**Product**
An enclosed limit switch for machine tools and conveyors, worked by a long springy rod. A passing part pushes the rod aside. One circuit opens, another closes, and both reset when the rod is let go.

**Who needs it**
Machine builders whose parts pass at uncertain heights and from either side, where a roller lever would miss or break.

**Fits**
- Existing brackets: holes at 21 x 56 mm, M5 from behind at all four, or M4 from the front at the head pair. The bracket ends at the switch's head.
- Cord 6 to 8 mm, clipped to the machine; wires to 1.25 mm² under M3 screws; an earth terminal.

**Size**
- Housing at most 32 mm wide and 30 mm deep.
- Cable entry at most 20 mm beyond the foot holes.
- Rod tip 90 to 115 mm beyond the head holes.
- Mass at most 150 g.

**Working**
- Trips from any side with 0.9 N or less at the tip, within 30 mm of tip travel.
- Takes at least 30 mm more tip travel unharmed.
- Parts arrive at up to 0.5 m/s.

**Electrical**
- Two circuits of the same polarity, each with its own two terminals, 5 A at 250 V AC and 0.4 A at 115 V DC.
- 4 mm creepage from live to earthed metal (250 V, pollution degree 3).

**Environment**
- IP65 to IEC 60529, cutting oil, -15 to 70 °C.

**Service**
- Worn contacts are exchanged on the machine with a screwdriver and need no resetting.

**Business**
- 200,000 a year.
- Factory cost at most 4.50 euros.
- We make small electrical control gear. The line has no stations for adjusting or calibrating switches.

---

**1. What the brief comes down to**

The rod may be pushed from any side, so the motion must turn into the same stroke whatever the direction. The tip lies about 92 mm from any pivot that fits in the head, so 0.9 N there allows 83 N mm at the pivot. The switch must trip within 30 mm of tip travel, then survive another 30 mm. No station sets the trip point, so the pieces themselves must fix it.

**2. Any-side push to straight stroke**

- A cross shaft with a cam answers in one plane only and would need a second mechanism for the other.
- A steel stem with a domed foot tilts alike in every direction. I choose this. The dome, 5 mm in radius, sits in a conical seat in the head. The foot's rim, at about 4.5 mm radius, pushes a plunger along the rod's axis.

One millimetre of plunger needs asin(1/4.5) = 12.8° of tilt, or 92 x sin 12.8° = 20 mm at the tip. A larger foot would shorten that but widen the head. The 19 mm flange already reaches to 0.7 mm from the bracket plane, with the axis 10.2 mm above it.

**3. A rod that is stiff first and soft later**

The neck stops on the head's flared mouth at 24°. That gives 37 mm at the tip, only 17 mm past the trip, so the rod must supply the rest by bending. A coil wound without tension would also bend before the trip and blur it. I wind 41 close turns of 1.1 mm stainless wire, 5.8 mm across, with 20 N of initial tension. The coils then open at 20 x 2.35 = 47 N mm. Bent a further 45°, the rod takes the tip nearly 50 mm past the trip.

The spring is forced on the stem with 0.1 mm of interference. The end coils see about E·d·Δ/D² = 190,000 x 1.1 x 0.1 / 4.7² = 946 MPa, so the wire must be spring-hard. The nylon tip has a moulded thread of four turns that screws in between the coils.

**4. Contacts that jump**

- Contacts that follow the plunger would part as slowly as a creeping conveyor moves, and a 5 A arc would stand.
- A bought changeover switch shares one terminal between its circuits, and the brief wants two for each.
- I build a snap block with one bridge. Two omega springs stand between a sliding pin and the bridge's carrier. After 0.9 mm the pin's notches pass the bridge's plane and the bridge jumps 0.5 mm the other way. Each circuit breaks at two gaps in series, which helps most with direct current.

With about 2 N in each spring, the resting force on each contact is 2 x 2 x 0.9/3.98 / 2 = 0.45 N.

At its 24° stop the stem has moved the plunger 1.86 mm, and at 1.9 mm the plunger would land on the base's spigot. The pin has 2.1 mm of room, so a hard knock goes into the casting and not the block.

**5. Housing split on a rising line**

Four terminals abreast need 4 x 6 mm of pads and 2 x 4 mm of creepage: 32 mm before any barrier or wall. So they stand in two rows, 15 mm apart across and 16 mm along. The row nearer the head is 4 mm higher, above the level of the lid's deck over the contacts.

A flat rim at the head's height of 21 mm would leave the terminals in a pit. A flat rim at 6.5 mm would leave no metal round the plunger, whose axis is 10.2 mm up. The rim therefore runs low past the terminals and climbs at 50° to the head.

The base is zinc, for threads and for the rod's knocks. A zinc cover with the same walls would weigh about four times as much as a plastic one and need paint and insulation. The cost aim settles it: moulded PBT, coloured through.

**6. Four ways in, and no sliding seal**

- Rim: a 1.2 mm gasket squeezed to 0.95 mm by metal lands, or 21 %.
- Head joint: an O-ring 10 x 1 in a 0.75 mm gland.
- Rod: a soft cap with one fold, gripping head and neck. Nothing slides in a seal.
- Cord: a grooved boot with a 7 mm bore and a 5.4 mm lip for thin cords.

**7. A trip point that needs no setting**

A key on the base's floor fits a hollow in the block with 0.05 mm of play, and one M2 screw holds the block down. A new block therefore returns to the same place. The pin is glass-filled PBT, because its length sets the trip and nylon would swell in damp air.

**How the pieces are made**

- Base and head: hot-chamber zinc die casting, painted. This asks for draft, cored holes and slides for the head pad and the cap's groove. The base is then drilled and tapped.
- Cover, case, lid, plunger, pin, carrier and tip: injection moulding, with thin walls and gates off the sliding faces. The lid is clear polycarbonate and snaps on.
- Gasket, boot and cap: pressed nitrile.
- Stem: cold headed, groove rolled, nickel plated.
- Terminal strips, bridge and snap springs: stamped, each of one thickness.
- Rod, return and reset springs: coiled from stainless wire.
- Rating plate: blanked aluminium, lacquered.
- Bought: screws, terminal screw sets, washers, silver contact rivets and O-ring.

**Order of assembly**

1. Put O-ring, return spring and greased plunger into the base. Pass the stem through the head from inside and screw the head on.
2. Pull on the cap, force on the rod spring, screw in the tip.
3. Stake the contacts; press the strips into the case.
4. Lay in the carrier, then the pin with its reset spring. Slide the snap springs down their notches, press on the bridge, snap on the lid and add the terminal screws.
5. Lay the gasket, set the block on its key and screw it down. Fit the earth screw.
6. Fit the cover with plate and boot, and three screws.

**Check against the brief**

- Mounting 21 x 56, M5 and M4: met.
- Width 28.4 mm (limit 32) and depth 26.3 mm over the screw heads (limit 30): met.
- Cable entry 16.7 mm beyond the foot holes (limit 20): met.
- Tip 100.6 mm beyond the head holes (90 to 115): met.
- Mass: about 120 g estimated; to be weighed.
- Trip travel: to be tested. Geometry gives 20 mm nominal. A block 0.25 mm late gives 92 x 1.25/4.5 = 26 mm, which leaves 4 mm for give in the rod. The 0.25 mm is assumed; scatter, heat and damp must be summed before release.
- Trip force: to be tested. The springs alone ask 4.5 N x 4.5 mm / 92 mm = 0.22 N. With friction and the cap I expect 0.45 N greased and 0.6 N dry.
- Further travel: nearly 50 mm by geometry; fatigue to be tested.
- Arrival at 0.5 m/s: to be tested.
- Both electrical ratings: to be tested.
- Creepage: 4.3 mm estimated; to be measured on first mouldings.
- IP65, oil and temperature: to be tested.
- Cord, wires and earth: met in size. The 5.4 mm lip and 8.4 mm mouth span cords of 6 to 8 mm, the clamps reach 1.4 mm beside their screws for 1.25 mm² (1.26 mm solid), and the earth has its own M3 screw; the lip's seal on a 6 mm cord is to be tested. The boot does not clamp the cord, so the machine's clip is essential.
- Block exchange: one screw and a key, once the cover and the wires are off; repeat of the trip point to be tested.
- Cost: not costed; the sum against 4.50 euros at 200,000 a year is still owed. The unpainted cover, snapped lid and keyed block serve it.

Weak spots still open:

- Run dry, the first free coil sees 0.6 x 74 = 44 N mm against 47 to open. The grease matters, and 6 % on an estimated force is too thin: the coils need thicker wire, since 20 N (180 MPa) is about all the tension that can be wound into this one, or the dome needs less friction.
- The bridge resets about 0.5 mm before the plunger is home. Scatter, heat and damp together may take most of that. If their sum confirms it, the block needs closer tolerances.
- The rod must never be struck endwise. The brief's parts push it aside; where one could meet its end, the machine needs a guard.

design.py (build123d, millimetres) builds the pieces and their assembly, and ends with product, the parts list, where each made piece names the folder of its shop programs. Its other words: bodies: what moves as one, the first standing still; joins: how the copies of a body hold; joints: a tree, each at 0 in the pose drawn; after: joints that move first; holds_by: the pair that keeps a setting, or hand, or load; stops: copies that meet at the end of a range; followers: pushed along until they touch; springs: their two ends; order: each copy with the way it comes from, and how far; show: about six seconds of the product at work; stands: false if it is held, hung or bolted down; mounted: what a wall, door or bench holds; set: formed after fitting; comes_out: pulls right out; flexes: a piece that bends as the hinge; yearly: how many are made in a year; spec: the ratings, loads, sizes and flows of such a product; lead: screwed in along its way. Part 1 of 2:

FILE: design.py
"""Spring rod limit switch with a double-break snap block: one NC and one NO circuit, 5 A at 250 V."""

from math import asin, atan2, cos, degrees, hypot, radians, sin, tan

from build123d import *


SIDES = (-1, 1)
UP, DOWN, FORWARD, BACK = (0, 0, 1), (0, 0, -1), (0, 1, 0), (0, -1, 0)
DRAFT, SLIM_DRAFT, EDGE_R, PLAY = 1, 0.6, 0.4, 0.1
RUNNING = 0.15  # a side, where moulded pieces guide
FAR = 60  # beyond every piece of the body
AXIS_Z = 10.2  # rod, plunger and pin above the mounting face

# Base
BASE_W, BASE_L, BASE_H, BASE_R = 28, 64, 21, 1
MOUNT_X, MOUNT_Y = 10.5, 28  # small limit switch pattern: M4 from the front at the head, M5 from behind at all four
MOUNT_CORE, MOUNT_CLEAR, MOUNT_THREAD, MOUNT_MOUTH = 4, 4.3, 5, 4.8
MOUNT_TAP = 7  # head pair, from behind
RELIEF, PAD_W, PAD_L = 0.7, 6.5, 8.5
FOOT_H, FOOT_Y = 7.5, -24.3
FOOT_POCKET_X, FOOT_POCKET_Y, FOOT_R = 6.7, (-30.5, -24.8), 1.5
RIM_Z, RIM_KNEE, RIM_ANGLE, RIM_R = 6.5, 12.5, 50, 15
FLOOR_Z, TRAY_X, TRAY_Y, TRAY_R = 3, 11.6, (-16.5, 21.4), 1.5
BOSS_D = 5.2
TAB_SCREW_Y, TAB_BOSS_Z = 27.5, 22.3
COVER_SCREW_X, COVER_SCREW_Y = 10.6, -19.7
LAND_D = 4.4  # lands inside the gasket's holes; the cover is screwed down on them
EARTH_AT, EARTH_Z = (-8.4, -13.4), 8.2
BLOCK_SCREW_Y, LUG_Z = -11.7, 6.8
HEAD_Y = BASE_L / 2
SPIGOT_D, SPIGOT_H = 10.3, 1.3  # centres the head and stops the plunger
SPRING_BORE, SPRING_BORE_L = 7.6, 5.5
GUIDE_Y = HEAD_Y - SPRING_BORE_L
GUIDE_D, GUIDE_CORE, GUIDE_CORE_L = 3.2, 2.6, 4.4
CORING_AT, CORING_D, CORING_L = (5.6, 6.8), 3.4, 8  # pocket under the head's flange, outside its seal
HEAD_CORE, HEAD_CORE_L = 1.5, 6  # cast leads for the head's screws
KEY_H, KEY_PLAY = 1.6, 0.05  # a key on the floor fits the block's rear hollow and fixes the trip point
UNDER_X, UNDER_Y, UNDER_Z = 3.6, (23, 30), 5.2  # pocket under the head end
TAB_TAP, EARTH_TAP, BLOCK_TAP, HEAD_TAP = 5.6, 5.4, 4.4, 6.2  # thread depths

# Gasket, cover, rating plate and boot
GASKET_T, GASKET_SQUEEZED, GASKET_Y = 1.2, 0.95, -23.4
GASKET_HOLE, BEAD_W, BEAD_H = LAND_D + PLAY, 0.9, 0.3
COVER_X, COVER_Y, COVER_TOP, COVER_WALL, COVER_ROOF, COVER_R = 14.2, (-23.2, 23.5), 25.5, 1.5, 1.9, 0.8
COVER_Z = RIM_Z + GASKET_SQUEEZED
TAB_X, TAB_Y, TAB_R, TAB_Z, TAB_WALL = 5.8, 31.3, 1.8, 21.2, 1.4
COVER_SCREWS = [*[(side * COVER_SCREW_X, COVER_SCREW_Y, COVER_TOP) for side in SIDES], (0, TAB_SCREW_Y, COVER_TOP)]
COVER_HOLE, COVER_SINK, SINK_LOW, COVER_POST = 3.6, 5.8, 0.25, 3.1
PLATE_W, PLATE_L, PLATE_T, PLATE_R, PLATE_Y, RECESS, RECESS_PLAY = 22, 24.4, 0.3, 2, -1.3, 0.6, 0.3
CABLE_Z, NOTCH_D = 15.1, 12
BOOT_L, BOOT_ROOT, BOOT_END, BOOT_BORE, BOOT_MOUTH = 21.5, 15, 11, 7, 8.4  # for a cord of 7.5 to 8
BOOT_LIP_D, BOOT_LIP_T = 5.4, 0.8  # an inner lip seals thinner cords, from 6
BOOT_GROOVES, BOOT_GROOVE_AT, BOOT_PITCH, BOOT_GROOVE_W, BOOT_GROOVE_DEPTH = 3, 5, 4.2, 2, 1.8
BOOT_FOOT_W, BOOT_FOOT_L = 13, 2.5
BOOT_FLANGE_D, BOOT_FLANGE_T, BOOT_SQUEEZE = 14.6, 1.4, 0.35

# Head and rod, along their own z from the head's joint face or the pivot
FLANGE_W, FLANGE_T, FLANGE_R = 19, 2.5, 0.8
BARREL_D, BARREL_L, HEAD_END_D, HEAD_L = 14, 5.2, 10.6, 9.1  # the head under its cap
BEAD_Z, BEAD_DEPTH, BEAD_FLANK = (3, 4.5), 0.6, 0.2  # the groove that holds the cap
HEAD_SCREWS = [(side * 6, -side * 6.8) for side in SIDES]  # across and up from the axis
HEAD_HOLE, HEAD_SINK = 2.3, 3.9
O_RING_D, O_RING_CORD, GLAND_D, GLAND_L = 10, 1, 13.1, 0.75  # face seal between head and base
PIVOT = 4.7  # the dome's centre from the joint face
DOME_R, DOME_EDGE, SEAT_PLAY, TILT = 5, 0.5, 0.1, 24
SEAT_ANGLE = 56  # from the axis to the ring on which the dome lies in its conical seat
DIMPLE_D, DIMPLE_L = 3.6, 0.7  # in the stem's foot, clear of the plunger's gate
NECK_D, NECK_L, STEP_L = 4.6, 7.8, 1  # the stem inside the head's mouth
CAP_D, CAP_L, CAP_R = 18.4, 11, 0.6
CAP_T, CAP_GRIP = 0.8, 0.25  # NBR of 40 Shore A, stretched over barrel and neck
CAP_FOLD = [(7.3, CAP_L - CAP_T / 2), (6.3, 9.4), (4.5, CAP_L + CAP_T / 2)]  # radius and height of the fold that lets the stem tilt
CUFF_D, CUFF_Z = 6.4, (CAP_L, PIVOT + NECK_L)
ROD_D, ROD_WIRE, ROD_COILS = 5.8, 1.1, 41
ROD_TENSION = 20  # newtons wound in, so that the coils stay shut until the block has tripped
BEND = 45  # of the rod spring in overtravel, once the stem has stopped
ROD_L = ROD_COILS * ROD_WIRE
SHANK_D, SHANK_L, LEAD_IN = 3.7, 9, 0.3  # stem and tip spread the coils by 0.1
TAPER_L = 2 * ROD_WIRE  # the shank's end falls away, so that the first coil to bend is not spread
RING_D, RING_L = 3.5, 1.6  # a rolled groove that the last coil closes in
TIP_ROOT, TIP_END, TIP_L, TIP_R = 5, 3.2, 38, 0.6
TIP_SHANK_L = 7
THREAD_D, THREAD_ROOT, THREAD_CREST, THREAD_TURNS = 4.1, 0.6, 0.14, 4  # the tip screws in between the coils
STEM_L = NECK_L + STEP_L + SHANK_L
PIVOT_Y = HEAD_Y + PIVOT
ROD_Y = PIVOT_Y + NECK_L + STEP_L
DISC_D, DISC_T, HUB_D, HUB_L, PLUNGER_D, PLUNGER_L = 10, 1.5, 5, 1, 3, 15.7
POKE_D, POKE_L = 2.2, 2.5  # the plunger's end, which follows the pin into the block
STROKE = PIVOT - DISC_T - SPIGOT_H
RETURN_SPRING = dict(wire=0.5, outer=6.4, active_coils=6, free_length=14, fitted_length=PIVOT_Y - DISC_T - GUIDE_Y)

# Terminals and contacts
TERMINAL_X, NC_Y, NO_Y, NC_Z, NO_Z = 7.5, -2, 14, 13, 17  # screw axes, and the towers' tops
STRIP_T, STRIP_R, PAD, LEG_W, TANG_W, COLLAR_H = 0.8, 0.7, 6, 3.4, 3, 1
LEG_Z, TANG_L, TANG_FREE = 5, 4.5, 1.15  # the leg's end; the tang's end and its slot's mouth under the pad
BITE, BITE_L = 0.15, 1.2  # both ends are pointed, with barbs that dig into the slots
PAD_CUT = 1  # off the NO pad's rear corners, for 4 mm of creepage to the base
CLAMP_W, CLAMP_T, CLAMP_R, CLAMP_HOLE = 5.8, 0.7, 0.6, 3.1
CLAMP_FLAT, CLAMP_LIP, CLAMP_LAND = 4.2, 0.35, 0.3  # two edges are turned down and keep the wire in
CONTACT_D, CONTACT_H, CONTACT_DOME, RIVET_D, RIVET_HEAD, RIVET_H = 3, 0.8, 6, 1.5, 2.3, 0.4
GAP = 0.5  # at each of the two breaks
BRIDGE_X, BRIDGE_Z, BRIDGE_T, BRIDGE_R = 9.3, (-2, 4.1), 0.5, 1  # about the axis
ARCH_X, ARCH_Z, ARCH_R = 5.4, 2.65, 0.3  # it straddles the carrier, and its barbs dig into the slots there
ARCH_BARB = [(ARCH_X + BITE, BRIDGE_Z[0], 0), (ARCH_X - BITE, BRIDGE_Z[0] + BITE_L, 0), (ARCH_X, BRIDGE_Z[0] + BITE_L, 0)]
BRIDGE_HALF = [(BRIDGE_X, BRIDGE_Z[1], BRIDGE_R), (BRIDGE_X, BRIDGE_Z[0], BRIDGE_R), *ARCH_BARB, (ARCH_X, ARCH_Z, ARCH_R)]
BRIDGE_OUTLINE = BRIDGE_HALF + [(-x, z, r) for x, z, r in BRIDGE_HALF[::-1]]
NC_FACE = 3.4
BRIDGE_Y = NC_FACE + 2 * CONTACT_H + BRIDGE_T / 2
NO_FACE = BRIDGE_Y + BRIDGE_T / 2 + 2 * CONTACT_H + GAP
TANG_REACH = PAD / 2 + STRIP_R + STRIP_T

# Snap action
PIN_W, PIN_TAIL_Y, PIN_LASH = 3, -0.5, 0.1
PIN_NOSE_Y = PIVOT_Y - PLUNGER_L - PIN_LASH
PIN_STROKE = STROKE + 0.2  # a knock on the rod's end is taken by the base, not by the block
CHANNEL = PIN_W / 2 + RUNNING
PRETRAVEL = 0.9  # of the pin, to the dead centre
NOTCH_Y = BRIDGE_Y + PRETRAVEL
PIN_VEE, CARRIER_VEE, VEE_DEPTH = 0.5, 4.5, 0.5  # roots of the 90 degree notches that the snap springs' ends rock in
WAIST_X, WAIST_Y, WAIST_RAMP = 0.6, 10.4, 0.5  # room for the springs' loops
CARRIER_X, CARRIER_L, SLED_X, SLED_T = 5.8, 3, 5, 1
STOP_X, STOP_Y, TAIL_D, TAIL_L = 2.8, (14, 15.5), 2, 2.5
LEAF_T, LEAF_W, LEAF_H, LEAF_R, LEAF_CROWN, LEAF_SPREAD = 0.1, 5, 3.5, 0.4, 0.2, 10
LEAF_FREE = 8  # degrees by which each leg stands wider than it sits
LEAF_FROM, LEAF_TO = PIN_VEE + 0.6 * LEAF_T, CARRIER_VEE - 0.6 * LEAF_T
LEAF_SPAN = hypot(LEAF_TO - LEAF_FROM, PRETRAVEL)
LEAF_SETBACK = (LEAF_R + LEAF_T / 2) * tan(radians(90 - LEAF_SPREAD) / 2)
LEAF_TOP = LEAF_CROWN / 2 + LEAF_SETBACK
LEAF_HEEL = LEAF_TOP + LEAF_H * tan(radians(LEAF_SPREAD))
LEAF_Z = AXIS_Z - LEAF_W / 2 - RUNNING  # the carrier's floor
SHOULDER_Z = AXIS_Z + BRIDGE_Z[0]
SOCKET_Y = -6.3  # the reset spring's seat
RESET_SPRING = dict(wire=0.3, outer=2.9, active_coils=7, free_length=7.8, fitted_length=PIN_TAIL_Y - SOCKET_Y)

# Block case and lid
CASE_X, CASE_Y, NOSE_X, NOSE_Y = 11, (-7.5, 19.5), 3.4, 20.8
SEAT_Z = AXIS_Z + CHANNEL
CHAMBER_X, CHAMBER_Y, CHAMBER_Z = 9.6, (NC_FACE - STRIP_T - STRIP_R, 10.2), SHOULDER_Z - 2 * PLAY
TOWER_X, WELL_W, WELL_Z, SLOT_GRIP = 4.3, 4.2, 4.4, 0.04  # wells for the screws' tips, and slots that grip the strips
CHEEK_H = 0.7  # cheeks at the pads' corners take the screws' torque, and stay under the clamped wire
SHROUD_H = 1.6  # a wall round each NO tang, toward the earthed base
SHROUD_Z = NO_Z + SHROUD_H
LOOP_X = 4.2  # the snap springs' loops swing free over a well
SOLE_Y, SOLE_H = NO_Y, 0.25  # the case stands on its lug and on a sole at its far end
HOLLOW_X, HOLLOW_Z, CASE_WALL = 4, 7.3, 1.3
HOLLOWS = [(CASE_Y[0] + CASE_WALL, CHAMBER_Y[0] - CASE_WALL), (CHAMBER_Y[1] + CASE_WALL, CASE_Y[1] - CASE_WALL)]
LUG_X, LUG_Y, LUG_CROWN, LUG_TOP, LUG_SEAT, LUG_BORE = 4.2, -14.6, 1.5, 9.8, 8, 4.6
LUG_HOLE = 2.3
LATCH_Y, LATCH_Z, LATCH_END, BARB, BARB_LAND = (8.6, 11.2), 10.8, 9.6, 0.5, 0.3
SLIT, SLIT_Z = 1, 18  # they let the latch bend
LID_WALL, LID_DECK, LID_R = 1.3, 1.1, 0.8
LID_X, LID_Y = CASE_X + PLAY + LID_WALL, (CASE_Y[0] - PLAY - LID_DECK, 19.9)
LID_TOP, LID_LOW, LID_STEP_Y, SKIRT_Z, SKIRT_Y, LID_CLEAR = 22, 19.5, 2.6, 10, -1, 1.7
DECK_Z, DECK_Y, SPINE_X, SILL_Y = 16.3, (1.8, NO_FACE - PLAY), TOWER_X - PLAY, -6.7
PROW_X, PROW_Y, FORK_X, FORK_Y, CROTCH = 1.2, (-8, -5), 3.4, 8.6, 0.5
EAR_X, EAR_Z = (7, 9.5), 22.8
KEEPER_Y, KEEP = 17.3, 0.05  # ribs of the lid, and the play over the strips that they keep down

# Screws: thread, head across, head high, and the land above a countersunk head's cone
M3_PAN, M2_PAN, M3_SUNK, M2_SUNK = (3, 5.6, 2.4, 0), (2, 4, 1.6, 0), (3, 5.6, 0.75, 0.35), (2, 3.8, 0, 0.3)
TERMINAL_HEAD, SPRING_WASHER = (3, 5.5, 2, 0), (5.5, 3.1, 0.7)  # JIS M3 pan head with its captive washers
LOCK_WASHER, SPLIT = (5.6, 3.1, 1), 0.2  # DIN 7980 M3, on the earth screw
CUP_D, CUP_T, CUP_RIM = 6, 0.4, 0.6  # a cup washer keeps the earth wire's loop on its boss
LONG_SCREW, TAB_SCREW, HEAD_SCREW, TERMINAL_SCREW, EARTH_SCREW, BLOCK_SCREW = 22, 8, 8, 8, 6, 5  # lengths


def block(x, y, z, r=0, draft=SLIM_DRAFT):
    """A block between two x and two y at the first z; it narrows toward the second."""
    with BuildPart() as part:
        with BuildSketch(Plane((sum(x) / 2, sum(y) / 2, z[0]), (1, 0, 0), (0, 0, z[1] - z[0]))) as plan:
            Rectangle(abs(x[1] - x[0]), abs(y[1] - y[0]))
            if r:
                fillet(plan.vertices(), r)
        extrude(amount=abs(z[1] - z[0]), taper=draft)
    return part.part


def post(d, at, way, length, draft=DRAFT):
    """A round post or core that is d across where it starts."""
    plane = Plane(at, z_dir=way)
    return Solid.make_cone(d / 2, d / 2 - length * tan(radians(draft)), length, plane) if draft else Solid.make_cylinder(d / 2, length, plane)


def turned(*profile):
    """A round body about z from (radius, z) corners."""
    with BuildPart() as part:
        with BuildSketch(Plane.XZ):
            Polygon(*profile, align=None)
        revolve(axis=Axis.Z)
    return part.part


def cored_sink(d, mouth, depth, draft):
    """A countersunk hole down from z = 0, as a core pin leaves it."""
    cone = (mouth - d) / 2
    return turned((0, 0), (0, -depth), (d / 2 - (depth - cone) * tan(radians(draft)), -depth), (d / 2, -cone), (mouth / 2, 0))


def about(half, middle=0):
    return middle - half, middle + half


def edges_at(part, z):
    return part.edges().filter_by_position(Axis.Z, *about(0.01, z))


def under_rim(lift=0, top=BASE_H):
    """All that lies under the sealing rim, when that is raised square to itself by lift."""
    knee, z = RIM_KNEE - lift * tan(radians(RIM_ANGLE / 2)), RIM_Z + lift
    with BuildPart() as part:
        with BuildSketch(Plane.YZ) as side:
            Polygon((-FAR, -FAR), (FAR, -FAR), (FAR, top), (knee + (top - z) / tan(radians(RIM_ANGLE)), top), (knee, z), (-FAR, z), align=None)
            fillet(side.vertices().sort_by_distance((knee, z, 0))[0], RIM_R - lift)
        extrude(amount=FAR, both=True)
    return part.part


def arch(d, y, draft=DRAFT):
    """The shape of the cable notch between two y: round above the cable's axis, open to the cover's rim."""
    foot = d / 2 + (CABLE_Z - COVER_Z) * tan(radians(draft))
    with BuildPart() as part:
        with BuildSketch(Plane.XZ.offset(-y[1])):
            with BuildLine():
                Polyline((-d / 2, CABLE_Z), (-foot, COVER_Z), (foot, COVER_Z), (d / 2, CABLE_Z))
                ThreePointArc((d / 2, CABLE_Z), (0, CABLE_Z + d / 2), (-d / 2, CABLE_Z))
            make_face()
        extrude(amount=y[1] - y[0])
    return part.part


# The base's threads: mouth, way, thread, depth (0: through)
BASE_THREADS = [
    *[((side * MOUNT_X, -MOUNT_Y, FOOT_H), DOWN, MOUNT_THREAD, 0) for side in SIDES],
    *[((side * MOUNT_X, MOUNT_Y, 0), UP, MOUNT_THREAD, MOUNT_TAP) for side in SIDES],
    *[((side * COVER_SCREW_X, COVER_SCREW_Y, COVER_Z), DOWN, 3, 0) for side in SIDES],
    ((0, TAB_SCREW_Y, TAB_BOSS_Z), DOWN, 3, TAB_TAP),
    ((*EARTH_AT, EARTH_Z), DOWN, 3, EARTH_TAP),
    ((0, BLOCK_SCREW_Y, LUG_Z), DOWN, 2, BLOCK_TAP),
    *[((x, HEAD_Y, AXIS_Z + z), BACK, 2, HEAD_TAP) for x, z in HEAD_SCREWS],
]
PITCH = {2: 0.4, 3: 0.5, 5: 0.8}
RUN_OUT = 1.6  # pitches of drilled hole under a thread


def base_casting():
    with BuildPart() as base:
        add(block(about(BASE_W / 2), (-HEAD_Y, FAR), (0, BASE_H), BASE_R))
        add(block(about(FAR), (HEAD_Y, 2 * FAR), (0, FAR), draft=0), mode=Mode.SUBTRACT)
        fillet(base.faces().sort_by(Axis.Y)[-1].edges().sort_by(Axis.Z)[1:3], BASE_R)
        feet = [block((side * FOOT_POCKET_X, side * FAR), (-FAR, FOOT_Y), (RIM_Z, FOOT_H), FOOT_R) for side in SIDES]
        add(under_rim() + feet + block(about(FAR), (-FAR, FOOT_POCKET_Y[0]), (RIM_Z, FOOT_H)), mode=Mode.INTERSECT)
        add(block(about(FOOT_POCKET_X - PLAY), FOOT_POCKET_Y, (FOOT_H, FLOOR_Z), BASE_R, 2 * DRAFT), mode=Mode.SUBTRACT)
        add(block(about(TRAY_X), TRAY_Y, (BASE_H, FLOOR_Z), TRAY_R, DRAFT), mode=Mode.SUBTRACT)
        fillet(edges_at(base, FLOOR_Z), EDGE_R)
        # relief between the four pads
        add(block(about(BASE_W / 2 - PAD_W), about(FAR), (0, RELIEF), draft=30), mode=Mode.SUBTRACT)
        add(block(about(FAR), about(HEAD_Y - PAD_L), (0, RELIEF), draft=30), mode=Mode.SUBTRACT)
        add(block(about(UNDER_X), UNDER_Y, (RELIEF, UNDER_Z), BASE_R, 3 * DRAFT), mode=Mode.SUBTRACT)
        fillet(edges_at(base, UNDER_Z), EDGE_R)
        for x, y, z0, z1 in ((0, TAB_SCREW_Y, BASE_H, TAB_BOSS_Z), (*EARTH_AT, FLOOR_Z, EARTH_Z), (0, BLOCK_SCREW_Y, FLOOR_Z, LUG_Z)):
            add(post(BOSS_D, (x, y, z0), UP, z1 - z0, 2 * DRAFT))
        for side in SIDES:
            add(post(LAND_D, (side * COVER_SCREW_X, COVER_SCREW_Y, RIM_Z), UP, GASKET_SQUEEZED, 2 * DRAFT))
            add(post(MOUNT_CORE, (side * MOUNT_X, -MOUNT_Y, FOOT_H), DOWN, FOOT_H, 2 * DRAFT), mode=Mode.SUBTRACT)
            add(post(MOUNT_CORE, (side * MOUNT_X, MOUNT_Y, BASE_H), DOWN, BASE_H, 1.3 * DRAFT), mode=Mode.SUBTRACT)
        add(block(about(HOLLOW_X - KEY_PLAY), (HOLLOWS[1][0] + KEY_PLAY, HOLLOWS[1][1] - KEY_PLAY), (FLOOR_Z, FLOOR_Z + KEY_H), BASE_R, 3 * DRAFT))
        # the head's pad: spigot, spring bore, pocket and screw leads
        add(post(SPIGOT_D, (0, HEAD_Y, AXIS_Z), FORWARD, SPIGOT_H, 2 * DRAFT))
        add(post(SPRING_BORE, (0, HEAD_Y + SPIGOT_H, AXIS_Z), BACK, SPIGOT_H + SPRING_BORE_L, 2 * DRAFT), mode=Mode.SUBTRACT)
        add(post(GUIDE_CORE, (0, GUIDE_Y, AXIS_Z), BACK, GUIDE_CORE_L, 2 * DRAFT), mode=Mode.SUBTRACT)
        add(post(CORING_D, (CORING_AT[0], HEAD_Y, AXIS_Z + CORING_AT[1]), BACK, CORING_L, 2 * DRAFT), mode=Mode.SUBTRACT)
        for x, z in HEAD_SCREWS:
            add(post(HEAD_CORE, (x, HEAD_Y, AXIS_Z + z), BACK, HEAD_CORE_L, 1.5 * DRAFT), mode=Mode.SUBTRACT)
    return base.part


def make_base():
    with BuildPart() as base:
        add(base_casting())
        for at, way, d, depth in BASE_THREADS:
            add(post(d, at, way, depth or at[2], 0), mode=Mode.SUBTRACT)
            if depth:
                add(post(d - PITCH[d], at, way, depth + RUN_OUT * PITCH[d], 0), mode=Mode.SUBTRACT)
        with Locations(*[(side * MOUNT_X, MOUNT_Y, BASE_H) for side in SIDES]):
            CounterSinkHole(MOUNT_CLEAR / 2, MOUNT_MOUTH / 2, counter_sink_angle=90)
        add(post(GUIDE_D, (0, HEAD_Y, AXIS_Z), BACK, HEAD_Y - NOSE_Y, 0), mode=Mode.SUBTRACT)
    return base.part


def make_gasket():
    with BuildPart() as gasket:
        add(block(about(COVER_X), (GASKET_Y, HEAD_Y), (0, BASE_H), COVER_R, 0))
        add(under_rim(GASKET_T), mode=Mode.INTERSECT)
        bead = block(about(TRAY_X + BEAD_W), (TRAY_Y[0], TRAY_Y[1] + BEAD_W / 2), (0, BASE_H), TRAY_R + BEAD_W, 0)
        add(bead & under_rim(GASKET_T + BEAD_H))
        add(under_rim(), mode=Mode.SUBTRACT)
        add(block(about(TRAY_X), (TRAY_Y[0] + BEAD_W / 2, TRAY_Y[1] - BEAD_W / 2), (0, FAR), TRAY_R, 0), mode=Mode.SUBTRACT)
        with Locations(*[(side * COVER_SCREW_X, COVER_SCREW_Y, BASE_H) for side in SIDES]):
            Hole(GASKET_HOLE / 2)
    return gasket.part


def under_cover():
    """What the cover leaves free for base and gasket, for the boot's neck and for the boss under its tab."""
    socket = block(about(TAB_X - TAB_WALL), about(BOSS_D / 2 + PLAY, TAB_SCREW_Y), (TAB_Z, TAB_BOSS_Z), TAB_R)
    return under_rim(GASKET_SQUEEZED, TAB_Z) + arch(NOTCH_D, (-FAR, COVER_SCREW_Y)) + socket


def make_cover():
    (front, back), inside = COVER_Y, COVER_X - COVER_WALL
    post_x, post_y = COVER_SCREW_X - COVER_POST, COVER_SCREW_Y + COVER_POST
    with BuildPart() as cover:
        add(block(about(COVER_X), COVER_Y, (COVER_Z, COVER_TOP), COVER_R))
        add(block(about(TAB_X), (0, TAB_Y), (COVER_Z, COVER_TOP), TAB_R))
        fillet(cover.edges().sort_by_distance((0, back, CABLE_Z)).filter_by(lambda e: COVER_Z + 1 < e.center().Z < TAB_Z)[:2], TAB_R)
        fillet(cover.edges().group_by(Axis.Z)[-1], EDGE_R)
        for half, start in ((inside, post_y), (post_x, front + COVER_WALL)):
            add(block(about(half), (start, back - COVER_WALL), (COVER_Z, COVER_TOP - COVER_ROOF), COVER_R), mode=Mode.SUBTRACT)
        fillet(edges_at(cover, COVER_TOP - COVER_ROOF), EDGE_R)
        add(under_cover(), mode=Mode.SUBTRACT)
        add(block(about(PLATE_W / 2 + RECESS_PLAY), about(PLATE_L / 2 + RECESS_PLAY, PLATE_Y), (COVER_TOP, COVER_TOP - RECESS), PLATE_R, 5), mode=Mode.SUBTRACT)
        with Locations(*COVER_SCREWS):
            add(post(COVER_SINK, (0, 0, 0), DOWN, SINK_LOW, 0), mode=Mode.SUBTRACT)
            add(Pos(0, 0, -SINK_LOW) * cored_sink(COVER_HOLE, COVER_SINK, COVER_TOP - RIM_Z, SLIM_DRAFT), mode=Mode.SUBTRACT)
    return cover.part


def make_rating_plate():
    return block(about(PLATE_W / 2), about(PLATE_L / 2), (0, PLATE_T), PLATE_R, 0)


def make_boot():
    outer, inner = COVER_Y[0], COVER_Y[0] + COVER_WALL + PLAY
    on_axis = Location((0, outer, CABLE_Z), (90, 0, 0))
    radius = lambda z: (BOOT_ROOT - (BOOT_ROOT - BOOT_END) * (z - BOOT_GROOVE_AT) / (BOOT_L - BOOT_GROOVE_AT)) / 2
    profile = [(0, 0), (BOOT_ROOT / 2, 0)]
    for k in range(BOOT_GROOVES):
        a = BOOT_GROOVE_AT + k * BOOT_PITCH
        b, root = a + BOOT_GROOVE_W, radius(a) - BOOT_GROOVE_DEPTH
        profile += [(radius(a), a), (root, a), (root, b), (radius(b), b)]
    ribs = turned(*profile, (BOOT_END / 2, BOOT_L), (0, BOOT_L))
    with BuildPart() as boot:
        add(on_axis * ribs.fillet(EDGE_R, [e for e in ribs.edges().filter_by(GeomType.CIRCLE) if e.center().Z > 0]))
        add(block(about(BOOT_FOOT_W / 2), (outer - BOOT_FOOT_L, outer), (COVER_Z, CABLE_Z), draft=0))
        add(arch(NOTCH_D + 2 * BOOT_SQUEEZE, (outer, inner)))
        add(arch(BOOT_FLANGE_D, (inner, inner + BOOT_FLANGE_T), 0))
        with Locations(on_axis * Pos(0, 0, BOOT_L)):
            CounterSinkHole(BOOT_BORE / 2, BOOT_MOUTH / 2, FAR, 60)
        add(on_axis * Pos(0, 0, outer - inner - BOOT_FLANGE_T) * washer(BOOT_MOUTH, BOOT_LIP_D, BOOT_LIP_T))
    return boot.part


def seat(r):
    """The height of the head's conical seat at a radius."""
    return PIVOT + (DOME_R - r * sin(radians(SEAT_ANGLE))) / cos(radians(SEAT_ANGLE))


def mouth(z):
    """The radius of the cone that the stem's neck stops on, at a height."""
    return (z - PIVOT) * tan(radians(TILT)) + NECK_D / 2 / cos(radians(TILT))


def barrel(less=0):
    """The barrel's outline from the flange up, with its groove."""
    (low, high), radius = BEAD_Z, lambda z: BARREL_D / 2 - less - (z - FLANGE_T) * tan(radians(DRAFT))
    root = BARREL_D / 2 - less - BEAD_DEPTH
    return [(radius(FLANGE_T), FLANGE_T), (radius(low), low), (root, low + BEAD_FLANK), (root, high - BEAD_FLANK), (radius(high), high), (radius(BARREL_L), BARREL_L)]


def make_head():
    bore = DOME_R + SEAT_PLAY
    with BuildPart() as head:
        add(block(about(FLANGE_W / 2), about(FLANGE_W / 2), (0, FLANGE_T), FLANGE_R, 2 * DRAFT))
        add(turned((0, FLANGE_T), *barrel(), (HEAD_END_D / 2, HEAD_L), (0, HEAD_L)))
        add(turned((0, 0), (bore + seat(bore) * tan(radians(DRAFT)), 0), (bore, seat(bore)), (0, seat(0))), mode=Mode.SUBTRACT)
        add(turned((0, PIVOT), (mouth(PIVOT), PIVOT), (mouth(HEAD_L), HEAD_L), (0, HEAD_L)), mode=Mode.SUBTRACT)
        add(post(GLAND_D, (0, 0, 0), UP, GLAND_L, 3 * DRAFT), mode=Mode.SUBTRACT)
        with Locations(*[(x, -z, FLANGE_T) for x, z in HEAD_SCREWS]):
            add(post(HEAD_SINK, (0, 0, 0), DOWN, SINK_LOW, 0), mode=Mode.SUBTRACT)
            add(Pos(0, 0, -SINK_LOW) * cored_sink(HEAD_HOLE, HEAD_SINK, FLANGE_T, 2 * DRAFT), mode=Mode.SUBTRACT)
    return head.part


def make_head_cap():
    """Its bead sits in the head's groove and its cuff on the stem's neck; the thin fold between them follows the rod."""
    wall = (CAP_D - CAP_T) / 2
    with BuildPart() as cap:
        with BuildSketch(Plane.XZ):
            with BuildLine():
                FilletPolyline((wall, BARREL_L), (wall, CAP_L - CAP_T / 2), *CAP_FOLD, (NECK_D / 2, CAP_FOLD[-1][1]), radius=CAP_R)
            trace(line_width=CAP_T)
            Polygon((CAP_D / 2, FLANGE_T), (CAP_D / 2, BARREL_L), *barrel(CAP_GRIP)[::-1], align=None)
        revolve(axis=Axis.Z)
        add(Pos(0, 0, CUFF_Z[0]) * washer(CUFF_D, NECK_D - 2 * CAP_GRIP, CUFF_Z[1] - CUFF_Z[0]))
    return cap.part


def make_stem():
    with BuildPart() as stem:
        Sphere(DOME_R, arc_size1=0, align=(Align.CENTER, Align.CENTER, Align.MIN))
        fillet(stem.faces().sort_by(Axis.Z)[0].edges(), DOME_EDGE)
        add(turned((0, 0), (NECK_D / 2, 0), (NECK_D / 2, NECK_L), (SHANK_D / 2, NECK_L + STEP_L), (SHANK_D / 2, STEM_L - TAPER_L), (SHANK_D / 2 - LEAD_IN, STEM_L), (0, STEM_L)))
        add(Pos(0, 0, NECK_L + STEP_L) * washer(NECK_D, RING_D, RING_L), mode=Mode.SUBTRACT)
        add(post(DIMPLE_D, (0, 0, 0), UP, DIMPLE_L, 45), mode=Mode.SUBTRACT)
    return stem.part


def coil(outer, wire, fitted_length, **_):
    with BuildPart() as spring:
        with BuildSketch():
            Circle(outer / 2)
            Circle(outer / 2 - wire, mode=Mode.SUBTRACT)
        extrude(amount=fitted_length)
    return spring.part


def make_rod_spring():
    return coil(ROD_D, ROD_WIRE, ROD_L)


def make_tip():
    shank, start = SHANK_D / 2, -(THREAD_TURNS + 1) * ROD_WIRE
    with BuildPart() as turn:
        with BuildSketch(Plane.XZ):
            flank = [(shank - LEAD_IN, THREAD_ROOT / 2), (shank, THREAD_ROOT / 2), (THREAD_D / 2, THREAD_CREST / 2)]
            Polygon(*[(r, -z) for r, z in flank], *flank[::-1], align=None)
        sweep(path=Edge.make_helix(ROD_WIRE, ROD_WIRE, shank), is_frenet=True)
    with BuildPart() as tip:
        add(turned((0, -TIP_SHANK_L), (shank - LEAD_IN, -TIP_SHANK_L), (shank, 2 * LEAD_IN - TIP_SHANK_L), (shank, 0), (TIP_ROOT / 2, 0), (TIP_END / 2, TIP_L), (0, TIP_L)))
        fillet(tip.edges().filter_by(GeomType.CIRCLE).sort_by(Axis.Z)[-1], TIP_R)
        for k in range(THREAD_TURNS):
            add(Location((0, 0, start + k * ROD_WIRE), (0, 0, 180)) * turn.part)
    return tip.part


def make_plunger():
    with BuildPart() as plunger:
        add(post(PLUNGER_D + 2 * (PIVOT_Y - GUIDE_Y) * tan(radians(SLIM_DRAFT)), (0, 0, 0), DOWN, PLUNGER_L - POKE_L, SLIM_DRAFT))
        chamfer(plunger.edges().sort_by(Axis.Z)[0], LEAD_IN)
        add(post(POKE_D, (0, 0, POKE_L - PLUNGER_L), DOWN, POKE_L))
        add(post(DISC_D, (0, 0, 0), DOWN, DISC_T))
        add(post(HUB_D, (0, 0, -DISC_T), DOWN, HUB_L, 10))
    return plunger.part


def make_return_spring():
    return coil(**RETURN_SPRING)


def make_reset_spring():
    return coil(**RESET_SPRING)


def washer(outer, hole, thick):
    return coil(outer, (outer - hole) / 2, thick)


def split_washer(outer, hole, thick):
    with BuildPart() as ring:
        add(washer(outer, hole, thick))
        add(block(about(SPLIT / 2), (-outer, 0), (0, thick), draft=0), mode=Mode.SUBTRACT)
    return ring.part


def make_cup_washer():
    with BuildPart() as cup:
        add(washer(CUP_D, CLAMP_HOLE, CUP_T))
        add(Pos(0, 0, -CUP_RIM) * washer(CUP_D, CUP_D - 2 * CUP_T, CUP_RIM))
        fillet(cup.edges().group_by(Axis.Z)[-1].sort_by(SortBy.RADIUS)[-1], CUP_T)
    return cup.part


def make_o_ring():
    with BuildPart() as ring:
        Torus((O_RING_D + O_RING_CORD) / 2, O_RING_CORD / 2)
    return ring.part


# Each kind of terminal: screw's y, tower's top, face of the contact leg, and the way from the screw to that face
NC, NO = (NC_Y, NC_Z, NC_FACE, 1), (NO_Y, NO_Z, NO_FACE, -1)


def make_case():
    sled = LEAF_Z - SLED_T - RUNNING
    with BuildPart() as case:
        for z in (FLOOR_Z, SEAT_Z):
            add(block(about(CASE_X), CASE_Y, (LUG_Z, z), EDGE_R))
        add(block(about(FAR), (-FAR, SOLE_Y), (FLOOR_Z, FLOOR_Z + SOLE_H), draft=30), mode=Mode.SUBTRACT)
        add(block(about(NOSE_X), (NO_Y, NOSE_Y), (LUG_Z, SEAT_Z), 2 * EDGE_R))
        with BuildSketch(Plane.XY.offset(LUG_Z)):
            with BuildLine():
                Polyline((LUG_X, LUG_Y + LUG_CROWN), (LUG_X, SOCKET_Y), (-LUG_X, SOCKET_Y), (-LUG_X, LUG_Y + LUG_CROWN))
                ThreePointArc((-LUG_X, LUG_Y + LUG_CROWN), (0, LUG_Y), (LUG_X, LUG_Y + LUG_CROWN))
            make_face()
        extrude(amount=LUG_TOP - LUG_Z)
        with Locations((0, BLOCK_SCREW_Y, LUG_TOP)):
            CounterBoreHole(LUG_HOLE / 2, LUG_BORE / 2, LUG_TOP - LUG_SEAT)
        # rooms for bridge, pin, the pin's stop, the carrier and the snap springs
        add(block(about(CHAMBER_X), CHAMBER_Y, (SEAT_Z, CHAMBER_Z), EDGE_R), mode=Mode.SUBTRACT)
        add(block(about(CHANNEL), (SOCKET_Y, FAR), (SEAT_Z, AXIS_Z - CHANNEL)), mode=Mode.SUBTRACT)
        add(block(about(STOP_X + 2 * RUNNING), (STOP_Y[0] - PIN_STROKE, STOP_Y[1]), (SEAT_Z, AXIS_Z - CHANNEL)), mode=Mode.SUBTRACT)
        add(block(about(SLED_X + RUNNING), about((CARRIER_L + GAP) / 2 + RUNNING, BRIDGE_Y + GAP / 2), (CHAMBER_Z, sled)), mode=Mode.SUBTRACT)
        add(block(about(LOOP_X), (BRIDGE_Y, CHAMBER_Y[1]), (SEAT_Z, sled)), mode=Mode.SUBTRACT)
        for y in HOLLOWS:
            add(block(about(HOLLOW_X), y, (FLOOR_Z, HOLLOW_Z), EDGE_R, DRAFT), mode=Mode.SUBTRACT)
        add(block(about(SLED_X - CASE_WALL / 2), CHAMBER_Y, (FLOOR_Z, sled - CASE_WALL), EDGE_R, DRAFT), mode=Mode.SUBTRACT)
        for side in SIDES:
            x, tower = side * TERMINAL_X, (side * TOWER_X, side * CASE_X)
            # the towers, the shroud behind the NO pad, and a wall that shuts the chamber beside the NO leg
            add(block(tower, about(TANG_REACH, NC_Y), (LUG_Z, NC_Z + CHEEK_H), EDGE_R))
            add(block(tower, (NO_FACE + STRIP_T + STRIP_R, CASE_Y[1]), (LUG_Z, SHROUD_Z), EDGE_R))
            add(block((0, side * FAR), (NO_FACE, NO_Y), (SHROUD_Z, NO_Z + CHEEK_H)), mode=Mode.SUBTRACT)
            add(block((x + side * LEG_W / 2, side * CASE_X), (NO_FACE, NO_Y), (LUG_Z, DECK_Z)))
            for y, top, face, way in (NC, NO):
                # between the cheeks: room for pad, leg and tang
                for half, span, z in ((PAD, about((PAD + PLAY) / 2, y), top), (LEG_W / 2, (y, face), top), (LEG_W / 2, (face - way * (STRIP_T + STRIP_R), face + way * PLAY), CHAMBER_Z),
                                      (TANG_W / 2, (y - way * PAD / 2, y - way * (TANG_REACH + PLAY)), top - TANG_FREE)):
                    add(block(about(half + RUNNING, x), span, (top + SHROUD_H, z)), mode=Mode.SUBTRACT)
                add(block(about(WELL_W / 2, x), about(WELL_W / 2, y), (top, WELL_Z), 2 * EDGE_R), mode=Mode.SUBTRACT)
                for wide, middle, z, end in ((LEG_W, face - way * STRIP_T / 2, CHAMBER_Z, LEG_Z), (TANG_W, y - way * (TANG_REACH - STRIP_T / 2), top - TANG_FREE, top - TANG_L)):
                    add(block(about((wide - SLOT_GRIP) / 2, x), about((STRIP_T - SLOT_GRIP) / 2, middle), (z, end - 2 * PLAY), draft=0), mode=Mode.SUBTRACT)
                add(block(about(LEG_W / 2 + PLAY, x), about(STRIP_T / 2 + LEAD_IN, face - way * STRIP_T / 2), (CHAMBER_Z, CHAMBER_Z - 2 * LEAD_IN), draft=30), mode=Mode.SUBTRACT)
            add(latch_room(side), mode=Mode.SUBTRACT)
    return case.part


def latch_room(side):
    """The recess in the case's side, under the ledge that the lid's barb takes."""
    return block((side * (CASE_X - BARB - PLAY), side * FAR), (LATCH_Y[0] - SLIT / 2, LATCH_Y[1] + SLIT / 2), (0, LATCH_Z + PLAY))


def make_lid():
    inside, floor = LID_X - LID_WALL, SEAT_Z + LID_DECK
    front, back = LID_Y
    with BuildPart() as lid:
        # the right half: side wall with its latch
        add(block((inside, LID_X), LID_Y, (SEAT_Z, LID_TOP)))
        add(block((0, FAR), (-FAR, LID_STEP_Y), (LID_TOP, LID_LOW), draft=15), mode=Mode.SUBTRACT)
        add(block((FORK_X - LID_WALL / 2, LID_X), (back - LID_WALL, back), (SEAT_Z, LID_TOP)))
        add(block(EAR_X, (back - LID_WALL, back), (SEAT_Z, EAR_Z)))
        # behind the case's shroud: an apron that overlaps it, and a rib over the NO tang
        add(block((FORK_X, CASE_X - PLAY), (CASE_Y[1] + PLAY, CASE_Y[1] + PLAY + LID_DECK), (SEAT_Z, SHROUD_Z + LID_WALL)))
        add(block(about(LID_WALL / 2, TERMINAL_X), (KEEPER_Y, back - LID_WALL / 2), (SEAT_Z, LID_TOP)))
        add(block((inside, LID_X), (front, SKIRT_Y), (SEAT_Z, SKIRT_Z), draft=0))
        with BuildSketch(Plane.XZ.offset(-LATCH_Y[1])):
            Polygon((LID_X, SEAT_Z), (inside, SEAT_Z), (inside, LATCH_Z), (inside - BARB, LATCH_Z), (inside - BARB, LATCH_Z - BARB_LAND), (inside, LATCH_END), (LID_X, LATCH_END), align=None)
        extrude(amount=LATCH_Y[1] - LATCH_Y[0])
        # decks over the contact chamber, and the sill at the cable end
        add(block((-1, LID_X - LID_WALL / 2), DECK_Y, (SEAT_Z, DECK_Z)))
        add(block((-1, TERMINAL_X - LEG_W / 2 - PLAY), (LID_STEP_Y, NO_FACE + STRIP_T + STRIP_R - PLAY), (SEAT_Z, DECK_Z)))
        add(block((-1, LID_X), (front, SILL_Y), (SEAT_Z, floor)))
        add(block((-1, LID_X), (front, front + LID_DECK), (SEAT_Z, SKIRT_Z), draft=0))
        add(block((-1, SPINE_X), LID_Y, (SEAT_Z, floor)))
        add(block((-1, SPINE_X), (LID_STEP_Y, CHAMBER_Y[1] + LID_WALL), (SEAT_Z, DECK_Z)))
        # barriers between the poles: prow, middle rib and fork
        (nose, cheek), rail, mitre = PROW_Y, SPINE_X - LID_WALL, LID_WALL * tan(radians(45 / 2))
        for top, outline in (
            (DECK_Z, [(-1, nose), (PROW_X, nose), (SPINE_X, cheek), (SPINE_X, LID_STEP_Y), (rail, LID_STEP_Y), (rail, cheek + mitre), (PROW_X - mitre, nose + LID_WALL), (-1, nose + LID_WALL)]),
            (LID_TOP, [(-1, LID_STEP_Y), (LID_WALL, LID_STEP_Y), (LID_WALL + CROTCH, FORK_Y), (FORK_X + LID_WALL / 2, back), (FORK_X - LID_WALL / 2, back), (CROTCH, FORK_Y), (-1, FORK_Y)]),
        ):
            with BuildSketch(Plane.XY.offset(SEAT_Z)):
                Polygon(*outline, align=None)
            extrude(amount=top - SEAT_Z, taper=SLIM_DRAFT)
        add(block(about(LID_WALL / 2), (nose + mitre, DECK_Y[1]), (SEAT_Z, LID_LOW)))
        add(lid_rooms(), mode=Mode.SUBTRACT)
        add(block(about(LID_X), (front, FAR), (0, FAR), LID_R, 0), mode=Mode.INTERSECT)
        split(bisect_by=Plane.YZ)
        mirror(about=Plane.YZ)
    return lid.part


def lid_rooms():
    """What the lid's right half leaves free from below: for the rising rim, beside the latch, over the contacts and the bridge, and over NC strip, shroud and NO tang."""
    tower, stop = (SPINE_X, LID_X - LID_WALL), DECK_Y[0] + LID_DECK  # the deck's front wall stops the NC wire
    return [
        under_rim(LID_CLEAR) & block((CASE_X - PLAY, FAR), (0, FAR), (SEAT_Z, FAR)),
        *[block((CASE_X - BARB, FAR), (y, y + way * SLIT), (SEAT_Z, SLIT_Z)) for y, way in zip(LATCH_Y, SIDES)],
        block(tower, (stop, NO_FACE), (SEAT_Z, DECK_Z - LID_DECK)),
        block((-1, TERMINAL_X), (stop, CHAMBER_Y[1]), (SEAT_Z, AXIS_Z + BRIDGE_Z[1] + RUNNING), draft=DRAFT),
        block(tower, (DECK_Y[0] - PLAY, stop + PLAY), (SEAT_Z, NC_Z + STRIP_T + KEEP)),
        block(tower, (NO_Y + TANG_REACH - PLAY, CASE_Y[1] + PLAY), (SEAT_Z, SHROUD_Z + PLAY)),
        block(about(LID_WALL, TERMINAL_X), (KEEPER_Y - PLAY, CASE_Y[1]), (SEAT_Z, NO_Z + STRIP_T + KEEP)),
    ]


def terminal_strip(y, top, face, way, cut=0):
    """A staple of strip about its screw's axis, z = 0 under the pad, the contact leg toward +y."""
    reach = way * (face - y)
    with BuildPart() as strip:
        with BuildSketch(Plane.YZ) as side:
            corners = [(-TANG_REACH, -TANG_L), (-TANG_REACH, STRIP_T), (reach, STRIP_T), (reach, LEG_Z - top)]
            Polygon(*corners, (reach - STRIP_T, LEG_Z - top), (reach - STRIP_T, 0), (STRIP_T - TANG_REACH, 0), (STRIP_T - TANG_REACH, -TANG_L), align=None)
            fillet(side.vertices().group_by(Axis.Y)[-2], STRIP_R)
            fillet(side.vertices().group_by(Axis.Y)[-1], STRIP_R + STRIP_T)
        extrude(amount=PAD / 2, both=True)
        with BuildSketch() as plan:
            Rectangle(PAD, PAD)
            if cut:
                chamfer(plan.vertices().group_by(Axis.Y)[0], cut)
            Rectangle(LEG_W, FAR, align=(Align.CENTER, Align.MIN))
            Rectangle(TANG_W, FAR)
        extrude(amount=FAR, both=True, mode=Mode.INTERSECT)
        for wide, y, end in ((LEG_W, reach, LEG_Z - top), (TANG_W, STRIP_T - TANG_REACH, -TANG_L)):
            add(block(about(PAD), (y - STRIP_T, y), (end, end + BITE_L), draft=0), mode=Mode.SUBTRACT)
            with BuildSketch(Plane.XZ.offset(-y)):
                Polygon((LEAD_IN - wide / 2, end), (wide / 2 - LEAD_IN, end), (wide / 2 + BITE, end + BITE_L), (-wide / 2 - BITE, end + BITE_L), align=None)
            extrude(amount=STRIP_T)
        add(post(M3_PAN[0] + STRIP_T, (0, 0, 0), DOWN, COLLAR_H, 0))
        add(post(M3_PAN[0], (0, 0, STRIP_T), DOWN, STRIP_T + COLLAR_H, 0), mode=Mode.SUBTRACT)
        add(post(RIVET_D, (0, reach, AXIS_Z - top), BACK, STRIP_T, 0), mode=Mode.SUBTRACT)
    return strip.part


def make_nc_strip():
    return terminal_strip(*NC)


def make_no_strip():
    return terminal_strip(*NO, PAD_CUT)


def make_clamp_plate():
    edge, flat = CLAMP_W / 2, CLAMP_FLAT / 2
    side = [(flat, CLAMP_LIP), (edge - CLAMP_LAND, 0), (edge, 0), (edge, CLAMP_T), (flat + CLAMP_LAND, CLAMP_LIP + CLAMP_T)]
    with BuildPart() as plate:
        with BuildSketch(Plane.XZ):
            Polygon(*side, *[(-x, z) for x, z in side[::-1]], align=None)
        extrude(amount=edge, both=True)
        with BuildSketch():
            RectangleRounded(CLAMP_W, CLAMP_W, CLAMP_R)
            Circle(CLAMP_HOLE / 2, mode=Mode.SUBTRACT)
        extrude(amount=CLAMP_W, mode=Mode.INTERSECT)
    return plate.part


def contact_head():
    with BuildPart() as head:
        Cylinder(CONTACT_D / 2, CONTACT_H, align=(Align.CENTER, Align.CENTER, Align.MIN))
        with Locations((0, 0, CONTACT_H - CONTACT_DOME)):
            Sphere(CONTACT_DOME, mode=Mode.INTERSECT)
    return head.part


def make_fixed_contact():
    with BuildPart() as rivet:
        add(contact_head())
        add(post(RIVET_D, (0, 0, 0), DOWN, STRIP_T, 0))
        add(post(RIVET_HEAD, (0, 0, -STRIP_T), DOWN, RIVET_H, 20))
    return rivet.part


def make_moving_contact():
    with BuildPart() as rivet:
        add(Pos(0, 0, BRIDGE_T / 2) * contact_head())
        mirror(about=Plane.XY)
        Cylinder(RIVET_D / 2, BRIDGE_T)
    return rivet.part


def make_bridge():
    """A flat arch; y is up from the axis."""
    with BuildPart() as bridge:
        with BuildSketch() as outline:
            Polygon(*[(x, y) for x, y, _ in BRIDGE_OUTLINE[::-1]], align=None)
            for x, y, r in BRIDGE_OUTLINE:
                if r:
                    fillet(outline.vertices().sort_by_distance((x, y, 0))[0], r)
            with GridLocations(2 * TERMINAL_X, 0, 2, 1):
                Circle(RIVET_D / 2, mode=Mode.SUBTRACT)
        extrude(amount=BRIDGE_T / 2, both=True)
    return bridge.part


def make_carrier():
    """A sled under the pin with two cheeks: notches inside for the snap springs, slots outside for the bridge."""
    y, top = about(CARRIER_L / 2, BRIDGE_Y), AXIS_Z + ARCH_Z
    with BuildPart() as carrier:
        add(block(about(SLED_X), y, (SHOULDER_Z, LEAF_Z - SLED_T)))
        add(block(about(CARRIER_X), y, (SHOULDER_Z, top)))
        add(block(about(CARRIER_VEE - VEE_DEPTH), about(FAR), (top, LEAF_Z)), mode=Mode.SUBTRACT)
        with BuildSketch(Plane((0, BRIDGE_Y, LEAF_Z))):
            RegularPolygon(CARRIER_VEE, 4)
            Rectangle(FAR, CARRIER_L, mode=Mode.INTERSECT)
        extrude(amount=FAR, mode=Mode.SUBTRACT)
        with BuildSketch(Plane.XZ.offset(-BRIDGE_Y)):
            Rectangle(FAR, FAR)
            RectangleRounded(2 * (ARCH_X + SLOT_GRIP), 2 * top, ARCH_R, mode=Mode.SUBTRACT)
        extrude(amount=BRIDGE_T / 2 - SLOT_GRIP, both=True, mode=Mode.SUBTRACT)
    return carrier.part


def make_snap_spring():
    """An omega of strip; its feet lie on x, and their ends stand in the notches."""
    half = [(LEAF_TOP, LEAF_H), (LEAF_HEEL, 0), (LEAF_SPAN / 2, 0)]
    with BuildPart() as leaf:
        with BuildSketch():
            with BuildLine():
                FilletPolyline(*[(-x, y) for x, y in half[::-1]], *half, radius=LEAF_R + LEAF_T / 2)
            trace(line_width=LEAF_T)
        extrude(amount=LEAF_W / 2, both=True)
    return leaf.part


def make_pin():
    """z = 0 on the axis."""
    half = PIN_W / 2
    notch = [(half, NOTCH_Y - half + PIN_VEE), (PIN_VEE, NOTCH_Y), (PIN_VEE + VEE_DEPTH, NOTCH_Y + VEE_DEPTH), (WAIST_X, NOTCH_Y + VEE_DEPTH + WAIST_RAMP)]
    side = [(half, PIN_TAIL_Y), *notch, (WAIST_X, WAIST_Y), (half, WAIST_Y + WAIST_RAMP), (half, STOP_Y[0]), (STOP_X, STOP_Y[0]), (STOP_X, STOP_Y[1]), (half, STOP_Y[1]), (half, PIN_NOSE_Y)]
    with BuildPart() as pin:
        with BuildSketch():
            Polygon(*side, *[(-x, y) for x, y in side[::-1]], align=None)
        extrude(amount=half, both=True)
        add(post(TAIL_D, (0, PIN_TAIL_Y, 0), BACK, TAIL_L, 3))
    return pin.part

def screw(d, head, high, land, length):
    """A cross-recessed screw: a pan head on z = 0, or a countersunk one with its rim there."""
    rim = 0 if land else 0.45 * high
    with BuildPart() as part:
        with BuildSketch(Plane.XZ):
            with BuildLine():
                under = [(d / 2, (d - head) / 2 - land), (head / 2, -land)] if land else [(d / 2, 0), (head / 2, 0)]
                Polyline((0, high), (0, -length), (0.4 * d, -length), (d / 2, 0.1 * d - length), *under, (head / 2, rim))
                if high:
                    TangentArc((0, high), (head / 2, rim), tangent=(1, 0))
                else:
                    Line((head / 2, 0), (0, 0))
            make_face()
        revolve(axis=Axis.Z)
        for turn in (0, 90):
            with BuildSketch(Plane.XZ.rotated((0, 0, turn))):
                Polygon((-0.3 * head, high), (-0.15 * d, high - 0.55 * d), (0.15 * d, high - 0.55 * d), (0.3 * head, high), align=None)
            extrude(amount=0.12 * d, both=True, mode=Mode.SUBTRACT)
    return part.part


def on_axis(y, x=0, z=0, way=1):
    """Lays a piece's z along the rod, toward the tip or (way -1) toward the cable."""
    return Location((x, y, AXIS_Z + z), (-90 * way, 0, 0))


def leaf_place(side):
    slant = degrees(atan2(PRETRAVEL, LEAF_TO - LEAF_FROM))
    return Location((side * (LEAF_FROM + LEAF_TO) / 2, (NOTCH_Y + BRIDGE_Y) / 2, AXIS_Z), (0, 0, -side * slant))


if __name__ == "__main__":
    terminals = [(side * TERMINAL_X, y, top + STRIP_T) for y, top, _, _ in (NC, NO) for side in SIDES]
    clamp_plate, nc_strip, no_strip, leaf = make_clamp_plate(), make_nc_strip(), make_no_strip(), make_snap_spring()
    fixed_contact, moving_contact, spring_washer = make_fixed_contact(), make_moving_contact(), split_washer(*SPRING_WASHER)
    long_screw, head_screw, terminal_screw = screw(*M3_SUNK, LONG_SCREW), screw(*M2_SUNK, HEAD_SCREW), screw(*TERMINAL_HEAD, TERMINAL_SCREW)
    assembly = Compound(children=[
        Location() * make_base(),  # Base-1
        Location() * make_gasket(),  # Gasket-1
        Location() * make_cover(),  # Cover-1
        Location((0, PLATE_Y, COVER_TOP - RECESS)) * make_rating_plate(),  # Rating plate-1
        Location() * make_boot(),  # Boot-1
        *[Location(at) * long_screw for at in COVER_SCREWS[:2]],  # Cover screw
        Location(COVER_SCREWS[2]) * screw(*M3_SUNK, TAB_SCREW),  # Tab screw-1
        on_axis(HEAD_Y) * make_head(),  # Head-1
        on_axis(HEAD_Y) * make_head_cap(),  # Head cap-1
        on_axis(HEAD_Y + GLAND_L / 2) * make_o_ring(),  # Head seal-1
        *[on_axis(HEAD_Y + FLANGE_T, x, z) * head_screw for x, z in HEAD_SCREWS],  # Head screw
        on_axis(PIVOT_Y) * make_stem(),  # Stem-1
        on_axis(ROD_Y) * make_rod_spring(),  # Rod spring-1
        on_axis(ROD_Y + ROD_L) * make_tip(),  # Tip-1
        on_axis(PIVOT_Y) * make_plunger(),  # Plunger-1
        on_axis(GUIDE_Y) * make_return_spring(),  # Return spring-1
        Location() * make_case(),  # Case-1
        Location() * make_lid(),  # Lid-1
        *[Location((side * TERMINAL_X, NC_Y, NC_Z)) * nc_strip for side in SIDES],  # NC strip
        *[Location((side * TERMINAL_X, NO_Y, NO_Z), (0, 0, 180)) * no_strip for side in SIDES],  # NO strip
        *[on_axis(face, side * TERMINAL_X, way=way) * fixed_contact for _, _, face, way in (NC, NO) for side in SIDES],  # Fixed contact
        *[Location(at) * clamp_plate for at in terminals],  # Clamp plate
        *[Location(at) * Pos(0, 0, CLAMP_LIP + CLAMP_T) * spring_washer for at in terminals],  # Spring washer
        *[Location(at) * Pos(0, 0, CLAMP_LIP + CLAMP_T + SPRING_WASHER[2]) * terminal_screw for at in terminals],  # Terminal screw
        Location((*EARTH_AT, EARTH_Z)) * make_cup_washer(),  # Cup washer-1
        Location((*EARTH_AT, EARTH_Z + CUP_T)) * split_washer(*LOCK_WASHER),  # Lock washer-1
        Location((*EARTH_AT, EARTH_Z + CUP_T + LOCK_WASHER[2])) * screw(*M3_PAN, EARTH_SCREW),  # Earth screw-1
        Location((0, BLOCK_SCREW_Y, LUG_SEAT)) * screw(*M2_PAN, BLOCK_SCREW),  # Block screw-1
        Location((0, 0, AXIS_Z)) * make_pin(),  # Pin-1
        on_axis(SOCKET_Y) * make_reset_spring(),  # Reset spring-1
        Location() * make_carrier(),  # Carrier-1
        on_axis(BRIDGE_Y, way=-1) * make_bridge(),  # Bridge-1
        *[on_axis(BRIDGE_Y, side * TERMINAL_X) * moving_contact for side in SIDES],  # Moving contact
        *[leaf_place(side) * leaf for side in SIDES],  # Snap spring
    ])


def made(folder, material, finish, **more):
    return {"folder": folder, "material": material, "finish": finish, **more}
